Hand-over after visiting a molecular biology lab

The lab runs 10 µL hand pipettes, single and multichannel, all day. It wants a stacked pipette tip station: 960 loose, graduated tips on a base, with a lid, used up layer by layer. What is left must stay covered as the pack empties.

**Volume and price:** about 200,000 packs a year. It is a throwaway item in a price-driven market, so cost matters a great deal.

**Must fit**
- Pipette cone: 3.1 mm across its end, widening 0.07 mm per mm, seated 5 mm into the tip.
- Ejector: needs a collar 4.5 to 6 mm across and 4 to 8 mm high.
- 8- and 12-channel pipettes: blocks of 8 × 12 tips at 9 mm pitch.
- Steriliser bay: 185 × 135 mm, 155 mm high, lid on.

**Targets**
- Full pack under 600 g.
- Each tip holds 10 µL, marked at 2, 5 and 10 µL, and reaches the bottom of a 35 mm deep tube with the pipette's cone still outside.
- A tip seats and seals at no more than 15 N a channel.
- With 15 N on every tip of a row of 8 or 12, the layer sags no more than 0.5 mm.
- Tips lift out without dragging others along, and stay in place in a parcel.
- The lid comes off below 5 N and an empty layer below 12 N. The lid must let go before a layer, and a layer before the base.
- Tip ends hang at least 1.5 mm clear of any floor.

**Environment:** 4 °C cold room to 121 °C steam for 20 minutes, lid on. Wiped with 70% ethanol or dilute bleach. Supplied non-sterile. Only the tip touches the sample.

**Maker:** a moulder of laboratory plastics with a cleanroom. Tools must open in a straight line, without side slides. A robot loads the tips; there is no labour for fasteners or glue.

## Design

## What the pack has to do

960 tips are ten blocks of 96. A tip needs 5 mm for the pipette's cone and 35 mm of reach, so 40 mm is the least. I choose 45 mm, which puts the orifice 40 mm below the cone's end.

Two load cases size a layer. Twelve tips at 15 N put 180 N across it. Eight tips put only 120 N on it, but all in one line along its length. Steam and the order in which lid, layers and base let go decide the material and the joints.

## Two blocks a layer, tips hung inside tips

Five layers of 45 mm tips, one above another, would already be 225 mm high. So the holes of all layers line up and each cone hangs inside the tip below. Layers then repeat every 18.5 mm.

One block a layer would need ten layers: 27.5 + 9 × 18.5 + 22.8 + 12.5 = 229 mm with the lid. Two blocks side by side need five layers and 137 mm, on a 167 × 120 mm footprint.

The pitch also sets the air between nested tips. The cone's bore widens 0.0676 mm per mm and its wall is 0.3 mm, so the gap is (18.5 × 0.0676 − 0.6) / 2 = 0.33 mm a side, and 0.30 mm at the sealing ring. A 12 mm pitch would leave 0.1 mm, less than the 0.25 mm that a layer can shift lengthwise on the one below.

The blocks' inner columns are 18 mm apart. A 3 mm groove between them takes the lid's rib. With its two 1.3 mm walls it needs 5.6 mm, and a plain 9 mm pitch leaves only 5 mm between holes.

## Decks that stand on their ribs

Each deck is a 1.5 mm plate with a skirt. Eleven ribs, 17 mm deep, run lengthwise between the rows and stand on the plate below, between the collars. Pipette load goes down through ribs, not tips or skirts; the skirt clears the ledge below by 0.2 mm.

The last deck is the worst case, because its ribs span 80 mm between the base's end walls and centre wall. One rib with its strip of plate, cut through the holes, has I of about 750 mm⁴. With E = 1400 MPa:

- Row of 12, 15 N on each inner rib at mid-span: 15 × 80³ / (48 × 1400 × 750) = 0.15 mm.
- Row of 8, 60 N over the middle 72 mm of each of two ribs: 60 × (8 × 80³ − 4 × 80 × 72² + 72³) / (384 × 1400 × 750) = 0.42 mm. The stress is 60 × (2 × 80 − 72) / 8 × 11.9 / 750 = 10.5 MPa. Shear adds about 660 / (500 × 15) = 0.09 mm. The cross ribs pass part of the load to the neighbouring ribs.

Without the centre wall the span doubles and the first figure grows eightfold, to 1.2 mm. A plain plate as stiff as the ribbed one would be about 12 mm thick and weigh over 180 g, so five would break the mass limit.

Six cross ribs, 11 mm deep, tie the row ribs together. Beyond the outermost row ribs they are only 4.3 mm deep, so the long skirts stay free to spring.

## Joints that let go in the right order

Loose decks would shift in a parcel. A snap on every deck would jerk the tips below each time one came off. So decks hold each other by friction. Inside each long skirt are two beads, 64 mm long, which press on the plain step below by 0.15 mm. I estimate 6 N to pull a deck off.

The base must hold harder. Eight lips, each 8 mm long, stand out near its rim, and the same beads ride over them by 0.35 mm on 30° ramps. I estimate 14 N.

A hinged lid would have to move down from deck to deck. A loose one fits them all, because every deck has the same step. Four lands, 30 mm long, squeeze the step by 0.11 mm, for an estimated 2 N. The lid's inner step rests on the plate's border and its roof clears the tips by 6.7 mm.

## A tip that seals on one ring

If the whole socket gripped the cone over 5 mm with 0.05 mm of stretch, the pressure would be 1400 × 0.32 × 0.025 / 1.55² = 4.7 MPa. With friction of 0.2, seating would take 40 N or more, as the wall thickens towards the rim. So the socket is eased by 0.06 mm on diameter and only a ring, 4.3 mm down, keeps the tight size. It stretches by 0.05 mm, or 1.6%. I estimate 12 N to seat.

Six narrow ribs carry the tip on the deck, and the wall between them stays thin at the ring. The bearing area is about 1.5 mm², so 15 N gives 10 MPa. The bore ends in a 0.4 mm orifice and holds 10 µL in its lowest 14.5 mm.

## One plastic, four straight-pull tools

Everything is polypropylene, with a medical grade for the tip. Polystyrene softens near 100 °C, below the steam. Polycarbonate survives it but costs more. Polypropylene also takes ethanol and bleach, and lets beads flex.

A million decks and 192 million tips a year call for injection moulding:

- **Tip:** a 64-cavity tool still needs 3 million shots a year. The core pin runs through the orifice into a pilot bush, which keeps the thin wall even. The gate is in the rim's side, away from socket and orifice.
- **Deck:** parted at the skirt's foot, with 192 tapered pins. The cavity leaves first, then the long skirts spring outward and the 0.25 mm beads strip off the core.
- **Base:** parted at the lips' crest, with finger recesses open to the floor, so nothing needs a slide. The gate's stub is drilled off in a hollow under the floor.
- **Lid:** parted at its rim, with a centre gate over the cross rib.

Nothing is bought in except resin, colour and packing.

## Loading

The base goes into a nest and the first deck is pressed on by its rim. The robot drops in 192 tips. Four more decks follow, each lowered squarely over the tips below and then filled. The lid goes on last, and a height check finds any deck held up by a jammed tip.

## Check against the brief

- **Tips and pitch:** met; 5 × 192 = 960, in 8 × 12 blocks at 9 mm.
- **Steriliser bay:** met; 167 × 120 × 137 mm with the lid on.
- **Mass:** met; about 530 g (five loaded decks at 90 g, lid 36 g, base 45 g).
- **Volume, marks and reach:** met; 10 µL lies well below the cone, the marks are 0.05 mm steps, and reach is 40 mm.
- **Ejector:** height met, at 4.5 mm. The collar's 6 mm rim sits on the upper limit and must shrink by the moulding tolerance.
- **Seating force and seal:** to be tested; estimated 12 N.
- **Sag:** met for a row of 12 on the inner ribs, at 0.15 mm plus 0.04 mm of shear. Not shown for an inner row of 8: 0.42 + 0.09 = 0.51 mm before the neighbouring ribs help. Their share must be worked out, and the ribs thickened if it is too small. To be tested for the edge rows, which have a row rib on one side only.
- **Free draw:** met for tips resting on their shoulders. A tip can shift 0.16 mm in its hole and touch its neighbour, but its shoulder stops it wedging and drawing it out widens the gap. A jolt in a parcel that throws a tip up about 9 mm could jam it on the cone above: to be tested.
- **Parcel:** met for tips staying in their holes as long as the stack stays closed; they can rise 12.5 mm at most and hang 40.5 mm deep. In a drop the lid lets go at 2 / 0.036 = 56 m/s², far below a parcel's shocks, so a close carton must hold the stack down. It isn't drawn yet, and is to be drop-tested.
- **Floor clearance:** met; 8 mm.
- **Release forces and their order:** to be tested. An error of 0.1 mm in squeeze moves a deck between about 2.5 and 10 N and the lid between 0.5 and 3.5 N, so the order could reverse. Beads and lands must be trimmed at the first mouldings. The last deck's 14 N exceeds the 12 N for an empty layer: its lips must be eased, or the lab asked if the limit counts there.
- **Covered as it empties:** met; the lid fits every deck.
- **Steam and wiping:** wiping is met by the material. It melts only near 160 °C, but steam relaxes the friction grips. The base's catch remains. Shape and release order are to be tested after 20 minutes at 121 °C.
- **Cold room:** to be tested at 4 °C, where polypropylene is stiffer and more brittle.
- **Cost:** not costed; the moulder's prices are needed before tools are ordered.

Three weak spots remain. The pack must be carried by its base, because the upper joints are light; the lab has yet to say if it can work that way. A hard pinch on a long-side recess eases the lips there, so that wall must be stiffened or the lips moved. The shell keeps dust off but is not airtight, which also lets steam in.

design.py (build123d, millimetres) builds the pieces and their assembly, and ends with product, the parts list, where each made piece names the folder of its shop programs. Its other words: bodies: what moves as one, the first standing still; joins: how the copies of a body hold; joints: a tree, each at 0 in the pose drawn; after: joints that move first; holds_by: the pair that keeps a setting, or hand, or load; loose: taken away before the rest moves; stops: copies that meet at the end of a range; order: each copy with the way it comes from, and how far; show: about six seconds of the product at work; yearly: how many are made in a year; spec: the ratings, loads, sizes and flows of such a product; turn: leaves its place by turning.

FILE: design.py
"""Stacked 10 µL pipette tip station: a base, five decks of 192 tips and a loose lid, all moulded in PP."""

from math import copysign, degrees, pi, radians, sin, tan

from build123d import *


# Shared by deck, base and lid
LENGTH, WIDTH = 167, 120  # at the foot of a skirt
CORNER_R, SMALL_R, EDGE_R, BLEND_R = 2, 1, 0.8, 0.4
DRAFT = 1.5
WALL = 1.3
WEB_EDGE, RIB_DRAFT = 0.9, 0.5  # the centre wall of each piece, at its free edge
PLAY = 0.25  # a side, between a skirt and the step inside it

# Deck
LAYERS, LAYER_PITCH = 5, 18.5
SEAM = 0.2  # a deck stands on its ribs, so its skirt just clears the ledge below
STEP_H, GROOVE = 4.5, 3  # the two raised fields, and the gap between them
PITCH, COLUMNS, ROWS = 9, 8, 12  # pitch 9, for 8- and 12-channel pipettes
FIELD_PITCH = 81
HOLE_D, HOLE_MOUTH_D, HOLE_LEAD, HOLE_DRAFT = 4, 4.5, 0.5, 1  # tip hole 10
PLATE, RIB_EDGE, CROSS_RIB_H = 1.5, 0.75, 11

# Four long lands inside each skirt and the lid's rim rub on the plain step below, and the long walls bow as their springs.
# A skirt's land ends in a bead, which also catches under two lips on the base.
# The lid lets go at about 2 N, a deck at 6 N and the base at 14 N
LAND_L, LAND_LEAD = 64, 1  # centred on each field
BEAD, BEAD_FLAT, BEAD_RAMP = 0.25, 0.5, 30  # proud of its land
GRIP = 0.15  # its squeeze on a step
LIP_X, LIP_L, LIP_GRIP = (18, 63), 8, 0.1  # both ways from the middle; a lip presses on the land above the bead
LID_LAND_L, LID_GRIP = 30, 0.12  # the lid's lands have no beads, and keep off its stiff corners and cross rib

# Base
BASE_WALL, BASE_FLOOR = 1.5, 1.2
BASE_SHOWN, BASE_DRAFT = 27.5, 1  # its height below the lowest skirt
RECESS_PITCH, RECESS_SIDE, RECESS_END = 76, 46, 55  # finger recesses: spacing, and widths at the floor
RECESS_H, RECESS_DEPTH, RECESS_SLANT, RECESS_R = 22.5, 1.2, 8, 3
RIM_LEAD, RIM_TAPER = 1, 10  # leads the rim into the skirt
FOOT_H, FOOT_W, GATE_ROOM_D = 0.6, 2.5, 8  # the floor stands clear of the bench between its feet and at the gate
DIMPLE_D, DIMPLE_H = 2, 0.6  # the drill's point, where the sprue is taken off

# Lid
LID_H = 16.5
LID_SEAT = 4  # from the rim to the inner step that lands on the top deck
GATE_WELL_D, GATE_WELL_H = 5, 0.4
LID_YAW, LID_TILT, LID_OFFSET = 50, 20, 5.5

# Tip
TIP_L = 45
SOCKET_D, SOCKET_TAPER, SOCKET_L = 3.4, 0.07, 8  # tip 10: takes the cone of a 10 µL hand pipette
# Only the sealing ring lies on that taper; the rest of the socket is eased, so that it just guides the seated cone
RING_DEPTH, RING_W, RING_RAMP, SOCKET_EASE = 4.3, 0.2, 0.2, 0.06
MOUTH_LEAD = 0.5
RIM_D, RIM_H = 6, 0.7
COLLAR_D, COLLAR_H = 4.6, 4.5  # the wall between its ribs thins down to the cone's, which stretches at the ring
COLLAR_RIBS, COLLAR_RIB_D, COLLAR_RIB_W = 6, 5.7, 0.5
TIP_WALL, ORIFICE_D = 0.3, 0.4
MARKS_UL, MARK_STEP = (2, 5, 10), 0.05  # graduations, as fine steps round the cone

# Sizes that follow
SLOPE, BASE_SLOPE = tan(radians(DRAFT)), tan(radians(BASE_DRAFT))
STEP_L, STEP_W = LENGTH - 2 * (WALL + PLAY), WIDTH - 2 * (WALL + PLAY)
SKIRT_H = LAYER_PITCH - SEAM
DECK_H = SKIRT_H + STEP_H
RIB_FOOT = DECK_H - LAYER_PITCH  # the plate below, or the base's rim and centre wall, bear here
LAND_X = [FIELD_PITCH / 2]
BEAD_RUN = BEAD / tan(radians(BEAD_RAMP))
BEAD_TOP = LAND_LEAD + BEAD_FLAT + BEAD_RUN
BASE_H = BASE_SHOWN + RIB_FOOT
BASE_PARTING = BASE_H - RIM_LEAD
BASE_INSET = (BASE_PARTING - BASE_SHOWN) * SLOPE + BASE_PARTING * BASE_SLOPE  # so its rim is as large as a step
BASE_L, BASE_W = STEP_L - 2 * BASE_INSET, STEP_W - 2 * (BASE_INSET + GRIP)  # its long walls clear the beads
DECK_LEVELS = [BASE_SHOWN + layer * LAYER_PITCH for layer in range(LAYERS)]
TOP = DECK_LEVELS[-1] + DECK_H
HOLES = [(side * FIELD_PITCH / 2 + (column - (COLUMNS - 1) / 2) * PITCH, (row - (ROWS - 1) / 2) * PITCH)
         for side in (-1, 1) for row in range(ROWS) for column in range(COLUMNS)]
CROSS_RIBS = [(side * FIELD_PITCH / 2 + n * 2 * PITCH, 0) for side in (-1, 1) for n in (-1, 0, 1)]
CONE_TOP_D = SOCKET_D + SOCKET_EASE - SOCKET_TAPER * SOCKET_L
CONE_TAPER = (CONE_TOP_D - ORIFICE_D) / (TIP_L - SOCKET_L)


def rib_section(edge, free, root):
    """A drafted rib from its free edge to its root (two heights), blended there into a foot inside the wall."""
    half = edge / 2 + abs(root - free) * tan(radians(RIB_DRAFT))
    foot, sunk = half + 2 * BLEND_R, root + copysign(BLEND_R, root - free)
    with BuildSketch() as section:
        with BuildLine():
            Polyline((0, free), (edge / 2, free), (half, root), (foot, root), (foot, sunk), (0, sunk))
            mirror(about=Plane.YZ)
        make_face()
        fillet(section.vertices().filter_by(lambda v: abs(abs(v.X) - half) < 1e-6), BLEND_R)
    return section.sketch


def wall_places(spacing, length, width):
    """Two places on each long side of a rectangle, then one on each end, with +y pointing inward."""
    sides = [Rot(Z=turn) * Pos(x, -width / 2) for turn in (0, 180) for x in (-spacing / 2, spacing / 2)]
    return sides + [Rot(Z=turn) * Pos(0, -length / 2) for turn in (90, 270)]


def pads(along, length, outline):
    """Pads along both long walls. outline: (inward of a step's drafted face, height above its foot)."""
    with BuildPart() as bars:
        for place in [place for x in along for place in wall_places(2 * x, STEP_L, STEP_W)[:4]]:
            with BuildSketch(place * Plane.YZ.location):
                Polygon(*[(inward + z * SLOPE, z) for inward, z in outline], align=None)
            extrude(amount=length / 2, both=True)
    return bars.part


def make_deck():
    """Origin: the middle of the skirt's foot."""
    field_l, ceiling, under_plate = (STEP_L - GROOVE) / 2, SKIRT_H - WALL, DECK_H - PLATE
    with BuildPart() as hollow:  # the underside
        with BuildSketch():
            RectangleRounded(LENGTH - 2 * WALL, WIDTH - 2 * WALL, SMALL_R)
        extrude(amount=ceiling, taper=DRAFT)
        fillet(hollow.edges().group_by(Axis.Z)[-1], BLEND_R)
        with BuildSketch(Plane.XY.offset(ceiling)):
            with GridLocations(field_l + GROOVE, 0, 2, 1):
                RectangleRounded(field_l - 2 * WALL, STEP_W - 2 * WALL, SMALL_R)
        extrude(amount=under_plate - ceiling, taper=DRAFT)
        fillet(hollow.edges().group_by(Axis.Z)[-1], BLEND_R)
        # Ribs between all rows pass between the collars below; on the base they cross its ends and centre wall
        with BuildSketch(Plane.YZ):
            with GridLocations(PITCH, 0, ROWS - 1, 1):
                add(rib_section(RIB_EDGE, RIB_FOOT, under_plate))
        extrude(amount=LENGTH / 2, both=True, mode=Mode.SUBTRACT)
        # Shorter ribs run between every second column, and a web under the groove.
        # Beyond the outer row ribs they reach down only to the ledge, so the long skirts are free to spring
        with BuildSketch(Plane.XZ):
            with Locations(*CROSS_RIBS):
                add(rib_section(RIB_EDGE, under_plate - CROSS_RIB_H, under_plate))
        extrude(amount=(ROWS / 2 - 1) * PITCH, both=True, mode=Mode.SUBTRACT)
        with BuildSketch(Plane.XZ):
            with Locations(*CROSS_RIBS):
                add(rib_section(RIB_EDGE, ceiling, under_plate))
            add(rib_section(WEB_EDGE, RIB_FOOT, ceiling))
        extrude(amount=WIDTH / 2, both=True, mode=Mode.SUBTRACT)
        add(pads(LAND_X, LAND_L, [(-PLAY, 0), (GRIP, LAND_LEAD), (GRIP, LAND_LEAD + BEAD_FLAT), (GRIP - BEAD, BEAD_TOP),
                                  (GRIP - BEAD, ceiling), (-WALL, ceiling), (-WALL, 0)]), mode=Mode.SUBTRACT)
    with BuildPart() as hole:
        with BuildSketch(Plane.XZ):
            throat = HOLE_D / 2 + (PLATE - HOLE_LEAD) * tan(radians(HOLE_DRAFT))
            Polygon((0, 0), (HOLE_D / 2, 0), (throat, PLATE - HOLE_LEAD), (HOLE_MOUTH_D / 2, PLATE), (0, PLATE), align=None)
        revolve(axis=Axis.Z)
    with BuildPart() as deck:
        with BuildSketch():
            RectangleRounded(LENGTH, WIDTH, CORNER_R)
        extrude(amount=SKIRT_H, taper=DRAFT)
        with BuildSketch(Plane.XY.offset(SKIRT_H)):
            with GridLocations(field_l + GROOVE, 0, 2, 1):
                RectangleRounded(field_l, STEP_W, SMALL_R)
        extrude(amount=STEP_H, taper=DRAFT)
        fillet(deck.edges().group_by(Axis.Z)[-1], BLEND_R)
        add(hollow, mode=Mode.SUBTRACT)
        with Locations(*[(x, y, under_plate) for x, y in HOLES]):
            add(hole, mode=Mode.SUBTRACT)
    return deck.part


def base_form(inset, floor, top):
    """The tub's outside (inset 0) or inside (inset one wall) between two heights, with the six finger recesses."""
    less = 2 * (inset - floor * BASE_SLOPE)
    widths = [RECESS_SIDE] * 4 + [RECESS_END] * 2
    with BuildPart() as form:
        with BuildSketch(Plane.XY.offset(floor)):
            RectangleRounded(BASE_L - less, BASE_W - less, CORNER_R - inset)
        extrude(amount=top - floor, taper=-BASE_DRAFT)
        fillet(form.edges().group_by(Axis.Z)[0], BLEND_R if inset else EDGE_R)
        for place, width in zip(wall_places(RECESS_PITCH, BASE_L, BASE_W), widths):
            with BuildSketch(place * Pos(Y=RECESS_DEPTH + inset) * Rot(X=90 + BASE_DRAFT)) as recess:
                Trapezoid(width + 2 * inset, RECESS_H + inset, 90 - RECESS_SLANT, align=(Align.CENTER, Align.MIN))
                fillet(recess.vertices().group_by(Axis.Y)[-1], RECESS_R + inset)
            extrude(amount=2 * RECESS_DEPTH, mode=Mode.SUBTRACT)
    return form.part


def make_base():
    """Origin: on the bench, under the middle of the floor."""
    floor, panel_l, crest = FOOT_H + BASE_FLOOR, (BASE_L - 3 * FOOT_W) / 2, GRIP - BEAD - LIP_GRIP
    with BuildPart() as hollow:
        add(base_form(BASE_WALL, floor, BASE_H))
        with BuildSketch(Plane.XZ):  # the centre wall is level with the rim
            add(rib_section(WEB_EDGE, BASE_H, floor))
        extrude(amount=WIDTH / 2, both=True, mode=Mode.SUBTRACT)
    with BuildPart() as base:
        add(base_form(0, 0, BASE_PARTING))
        extrude(base.faces().sort_by(Axis.Z)[-1], amount=RIM_LEAD, taper=RIM_TAPER)
        with Locations((0, 0, BASE_SHOWN)):
            add(pads(LIP_X, LIP_L, [(GRIP + BEAD, RIB_FOOT), (crest, RIB_FOOT - RIM_LEAD), (crest, BEAD_TOP),
                                    (crest + 3 * BEAD, BEAD_TOP - 3 * BEAD_RUN)]))
        add(hollow, mode=Mode.SUBTRACT)
        with BuildSketch():  # feet are left under the outer walls and the centre wall
            with GridLocations(panel_l + FOOT_W, 0, 2, 1):
                RectangleRounded(panel_l, BASE_W - 2 * FOOT_W, CORNER_R)
            Circle(GATE_ROOM_D / 2)
        extrude(amount=FOOT_H, mode=Mode.SUBTRACT)
        with Locations((0, 0, FOOT_H + DIMPLE_H / 2)):
            Cone(DIMPLE_D / 2, 0, DIMPLE_H, mode=Mode.SUBTRACT)
    return base.part


def make_lid():
    """Origin: the middle of the rim's edge."""
    rim_h, ceiling = LID_SEAT + WALL, LID_H - WALL
    with BuildPart() as hollow:
        with BuildSketch():
            RectangleRounded(LENGTH - 2 * WALL, WIDTH - 2 * WALL, SMALL_R)
        extrude(amount=LID_SEAT, taper=DRAFT)
        fillet(hollow.edges().group_by(Axis.Z)[-1], BLEND_R)
        less = 2 * (2 * WALL + LID_SEAT * SLOPE)
        with BuildSketch(Plane.XY.offset(LID_SEAT)):
            RectangleRounded(LENGTH - less, WIDTH - less, SMALL_R)
        extrude(amount=ceiling - LID_SEAT, taper=DRAFT)
        fillet(hollow.edges().group_by(Axis.Z)[-1], BLEND_R)
        with BuildSketch(Plane.XZ):  # the cross rib enters the deck's groove
            add(rib_section(WEB_EDGE, 0, ceiling))
        extrude(amount=WIDTH / 2, both=True, mode=Mode.SUBTRACT)
        add(pads(LAND_X, LID_LAND_L, [(-PLAY, 0), (LID_GRIP, LAND_LEAD), (LID_GRIP, LID_SEAT), (-WALL, LID_SEAT), (-WALL, 0)]),
            mode=Mode.SUBTRACT)
        with Locations((0, 0, ceiling - GATE_WELL_H / 2)):  # a well under the gate spreads the melt
            Cone(GATE_WELL_D / 2 - GATE_WELL_H, GATE_WELL_D / 2, GATE_WELL_H, mode=Mode.SUBTRACT)
    with BuildPart() as lid:
        with BuildSketch():
            RectangleRounded(LENGTH, WIDTH, CORNER_R)
        extrude(amount=rim_h, taper=DRAFT)
        less = 2 * (WALL + rim_h * SLOPE)
        with BuildSketch(Plane.XY.offset(rim_h)):
            RectangleRounded(LENGTH - less, WIDTH - less, CORNER_R)
        extrude(amount=LID_H - rim_h, taper=DRAFT)
        fillet(lid.edges().group_by(Axis.Z)[-1], EDGE_R)
        add(hollow, mode=Mode.SUBTRACT)
    return lid.part


def socket(depth, ease=SOCKET_EASE):
    """A point (radius, height) on the tip's socket, so far below its mouth."""
    return (SOCKET_D + ease - SOCKET_TAPER * depth) / 2, COLLAR_H - depth


def make_tip():
    """Origin: on the axis, at the shoulder that rests on the deck."""
    end, under_rim = COLLAR_H - TIP_L, COLLAR_H - RIM_H
    marks = []
    for volume in MARKS_UL:  # each step lies where the bore holds that volume
        bore = (ORIFICE_D**3 + 12 * CONE_TAPER * volume / pi) ** (1 / 3)
        z = end + (bore - ORIFICE_D) / CONE_TAPER
        marks += [(bore / 2 + TIP_WALL - MARK_STEP, z), (bore / 2 + TIP_WALL, z)]
    cone = [(ORIFICE_D / 2 + TIP_WALL, end), *marks, *[(r + TIP_WALL, z) for r, z in (socket(SOCKET_L), socket(COLLAR_H))]]
    collar = [(COLLAR_D / 2, under_rim), (RIM_D / 2, under_rim), (RIM_D / 2, COLLAR_H)]
    mouth = [(socket(MOUTH_LEAD)[0] + MOUTH_LEAD, COLLAR_H), socket(MOUTH_LEAD)]
    above, below = RING_DEPTH - RING_W / 2, RING_DEPTH + RING_W / 2
    ring = [socket(above - RING_RAMP), socket(above, 0), socket(below, 0), socket(below + RING_RAMP)]
    with BuildPart() as tip:
        with BuildSketch(Plane.XZ):
            Polygon(*cone, *collar, *mouth, *ring, socket(SOCKET_L), (ORIFICE_D / 2, end), align=None)
        revolve(axis=Axis.Z)
        with BuildSketch(-Plane.XY.offset(under_rim)):  # the ribs' ends are the shoulder
            with PolarLocations(COLLAR_RIB_D / 2, COLLAR_RIBS):
                Rectangle(COLLAR_RIB_D / 2 - socket(0)[0], COLLAR_RIB_W, align=(Align.MAX, Align.CENTER))
        extrude(amount=under_rim, taper=RIB_DRAFT)
    return tip.part


def lid_place():
    reach = (LENGTH + WEB_EDGE) / 2
    corner = Pos(CORNER_R - LENGTH / 2, WIDTH / 2 - CORNER_R) * Rot(Z=LID_YAW - 90)
    foot = Pos(-CORNER_R - reach * sin(radians(LID_TILT)), LID_OFFSET)
    return corner * foot * Rot(Y=LID_TILT - 90) * Pos(X=LENGTH / 2)


def lid_swing():
    move = Pos(Z=TOP - LID_SEAT) * lid_place().inverse()
    turn = move.wrapped.Transformation().GetRotation()
    axis, angle = Vector(turn.X(), turn.Y(), turn.Z()).normalized(), turn.GetRotationAngle()
    rise = move.position.dot(axis) / axis.Z
    chord = move.position - Vector(0, 0, rise)
    return (chord + axis.cross(chord) / tan(angle / 2)) / 2, axis, degrees(angle), rise


if __name__ == "__main__":
    base, deck, lid, tip = make_base(), make_deck(), make_lid(), make_tip()
    assembly = Compound(children=[
        Location() * base,  # Base-1
        *[Pos(Z=z) * deck for z in DECK_LEVELS],  # Deck
        lid_place() * lid,  # Lid-1
        *[Pos(x, y, z + DECK_H) * tip for z in DECK_LEVELS for x, y in HOLES],  # Tip
    ])

TIPS = [[f"Tip-{layer * len(HOLES) + n + 1}" for n in range(len(HOLES))] for layer in range(LAYERS)]
DECKS = [f"Deck-{layer + 1}" for layer in range(LAYERS)]
SEATS = ["Base-1", *DECKS]
LEVELS = ["base", *[f"layer {layer + 1}" for layer in range(LAYERS)]]
FIRST_TIP, TOP_JOINT = TIPS[-1][0], f"deck {LAYERS}"
UP = [0, 0, 1]
TIP_LIFT, DECK_LIFT, LID_LIFT = 50, 45, 70
LID_PIVOT, LID_AXIS, LID_SWING, LID_SHUT = lid_swing()
AT_TIP = [*HOLES[0], TOP + COLLAR_H]
AT_DECK = [PITCH, LAYER_PITCH / 2 * SLOPE - WIDTH / 2, DECK_LEVELS[-1] + LAYER_PITCH / 2]  # beside the centre web
AT_LID = (lid_place() * Pos(0, -WIDTH / 2, LID_SEAT)).position

product = {
    "name": "Stacked 10 µL pipette tip station",
    "yearly": 200000,
    "pieces": {
        "Base": {"folder": "base", "material": "PP", "finish": "frosted clear plastic"},
        "Deck": {"folder": "deck", "material": "PP", "finish": "#f2581e plastic"},
        "Lid": {"folder": "lid", "material": "PP", "finish": "clear"},
        "Tip": {"folder": "tip", "material": "PP medical", "finish": "translucent white plastic"},
    },
    "bodies": {"base": ["Base-1"], "lid": ["Lid-1"], "tip": [FIRST_TIP],
               **{level: [deck] + [t for t in tips if t != FIRST_TIP] for level, deck, tips in zip(LEVELS[1:], DECKS, TIPS)}},
    "joins": [*[[t, deck, "rests"] for deck, tips in zip(DECKS, TIPS) for t in tips if t != FIRST_TIP],
              [DECKS[0], "Base-1", "snap"]],
    "joints": [
        {"name": "lid", "type": "turn-slide", "on": "base", "moves": "lid", "at": LID_PIVOT, "axis": UP,
         "about": LID_AXIS, "range": {"slide": [LID_SHUT, LID_LIFT], "turn": [0, LID_SWING]},
         "after": {"lid.slide": LID_LIFT, "lid.turn": LID_SWING}, "loose": True, "holds_by": ["Lid-1", DECKS[-1]]},
        {"name": "tip", "type": "slide", "on": LEVELS[-1], "moves": "tip", "at": [*HOLES[0], TOP], "axis": UP,
         "range": [0, TIP_LIFT], "loose": True},
        # The upper decks only stick on the step below. The lowest is loose once it is pulled out of its snap
        *[{"name": f"deck {n + 1}", "type": "slide", "on": LEVELS[n], "moves": LEVELS[n + 1], "at": [0, 0, DECK_LEVELS[n]],
           "axis": UP, "range": [0, DECK_LIFT], "after": {"lid.slide": LID_LIFT}, "loose": True,
           "holds_by": [DECKS[n], SEATS[n]]} for n in range(LAYERS)],
    ],
    "stops": [
        {"joint": "tip", "at": 0, "between": [FIRST_TIP, DECKS[-1]]},
        *[{"joint": f"deck {n + 1}", "at": 0, "between": [DECKS[n], SEATS[n]]} for n in range(LAYERS)],
    ],
    "order": [
        {"put": ["Base-1"]},
        *[step for deck, tips in zip(DECKS, TIPS)
          for step in ({"put": [deck], "from": UP, "travel": DECK_H}, {"put": tips, "from": UP, "travel": TIP_LIFT})],
        {"put": ["Lid-1"], "from": UP, "travel": LENGTH},  # the factory lays it on the top deck
    ],
    "show": [
        {"move": {"tip": TIP_LIFT}, "seconds": 1},
        {"move": {"tip": 0, "lid.slide": LID_LIFT}, "seconds": 1},
        {"move": {TOP_JOINT: DECK_LIFT}, "seconds": 1},
        {"move": {TOP_JOINT: 0}, "seconds": 1},
        {"move": {"lid.turn": LID_SWING}, "seconds": 1},
        {"move": {"lid.slide": LID_SHUT}, "seconds": 1},
    ],
    "spec": {
        "grams": 530,
        "mates": [[FIRST_TIP, "tip 10"], [DECKS[-1], "tip hole 10"], [DECKS[-1], "pitch 9"]],
        "wetted": [FIRST_TIP],
        "meets": ["water", "ethanol", "bleach", "autoclave"],
        "range_c": [4, 121],
        # A row of 12 tips seated at once with a firm 15 N each, on the first deck that is used and on the last
        "loads": [{"on": DECKS[n], "newtons": ROWS * 15, "way": [0, 0, -1], "at": [-FIELD_PITCH / 2, 0, DECK_LEVELS[n] + DECK_H]}
                  for n in (-1, 0)],
        "acts": [
            # With its lid on
            {"act": "lift the pack", "mate": "bench", "from": 0, "to": 50, "grip": "Base-1",
             "at": [RECESS_PITCH / 2, RECESS_DEPTH - BASE_W / 2, RECESS_H - RECESS_R], "by": [],
             "curve": [[0, 5.2], [50, 5.2]], "source": "worked"},
            {"act": "lid off", "joint": "lid.slide", "from": LID_SHUT, "to": LID_LIFT, "grip": "Lid-1", "at": AT_LID,
             "hold": DECKS[-1], "by": [["Lid-1", DECKS[-1]]],
             "curve": [[LID_SHUT, 2], [LID_SHUT + 2.6, 0.9], [LID_SHUT + 3, 0.35], [LID_LIFT, 0.35]], "source": "worked"},
            # In the three tip acts the hand holds the pipette, not the tip
            {"act": "tip on", "mate": "tip cone 10", "from": 0, "to": 5, "grip": FIRST_TIP, "at": AT_TIP, "hold": "Base-1",
             "by": ["taper of the pipette's cone in the sealing ring"], "curve": [[0, 0], [4.3, 0], [5, 12]], "source": "worked"},
            {"act": "lift tip from deck", "joint": "tip", "from": 0, "to": TIP_LIFT, "grip": FIRST_TIP, "at": AT_TIP,
             "hold": "Base-1", "by": [], "curve": [[0, 0.001], [TIP_LIFT, 0.001]], "source": "worked"},
            {"act": "tip eject", "mate": "tip cone 10", "from": 0, "to": 4, "grip": FIRST_TIP, "at": AT_TIP,
             "by": ["taper of the pipette's cone in the sealing ring"], "curve": [[0, 0], [0.05, 8], [0.7, 0], [4, 0]], "source": "worked"},
            # A deck is lifted off when it is empty, 0.2 N lighter than this full one
            {"act": "lift deck off", "joint": TOP_JOINT, "from": 0, "to": DECK_LIFT, "grip": DECKS[-1], "at": AT_DECK,
             "hold": DECKS[-2], "by": [[DECKS[-1], DECKS[-2]]],
             "curve": [[0, 6.3], [2.9, 3.5], [3.2, 0.9], [DECK_LIFT, 0.9]], "source": "worked"},
            {"act": "press deck on", "joint": TOP_JOINT, "from": DECK_LIFT, "to": 0, "grip": DECKS[-1], "at": AT_DECK,
             "hold": "Base-1", "by": [[DECKS[-1], DECKS[-2]]],
             "curve": [[DECK_LIFT, -0.9], [3.2, -0.9], [3.1, 3.3], [2.9, 2.2], [0, 5.6]], "source": "worked"},
            {"act": "lid on", "joint": "lid.slide", "from": LID_LIFT, "to": LID_SHUT, "grip": "Lid-1", "at": AT_LID,
             "hold": "Base-1", "by": [["Lid-1", DECKS[-1]]],
             "curve": [[LID_LIFT, -0.35], [LID_SHUT + 3, -0.35], [LID_SHUT + 2.6, 0.3], [LID_SHUT, 1.6]], "source": "worked"},
            # The last deck comes off when the pack is spent; here it still carries the others, 3.7 N more
            {"act": "pull last deck off the base", "joint": "deck 1", "from": 0, "to": DECK_LIFT, "grip": DECKS[0],
             "at": [*AT_DECK[:2], BASE_SHOWN + LAYER_PITCH / 2], "hold": "Base-1", "by": [[DECKS[0], "Base-1"]],
             "curve": [[0, 8.5], [0.4, 18], [0.6, 8.5], [2.3, 8], [2.9, 4.5], [DECK_LIFT, 4.5]], "source": "worked"},
        ],
    },
}
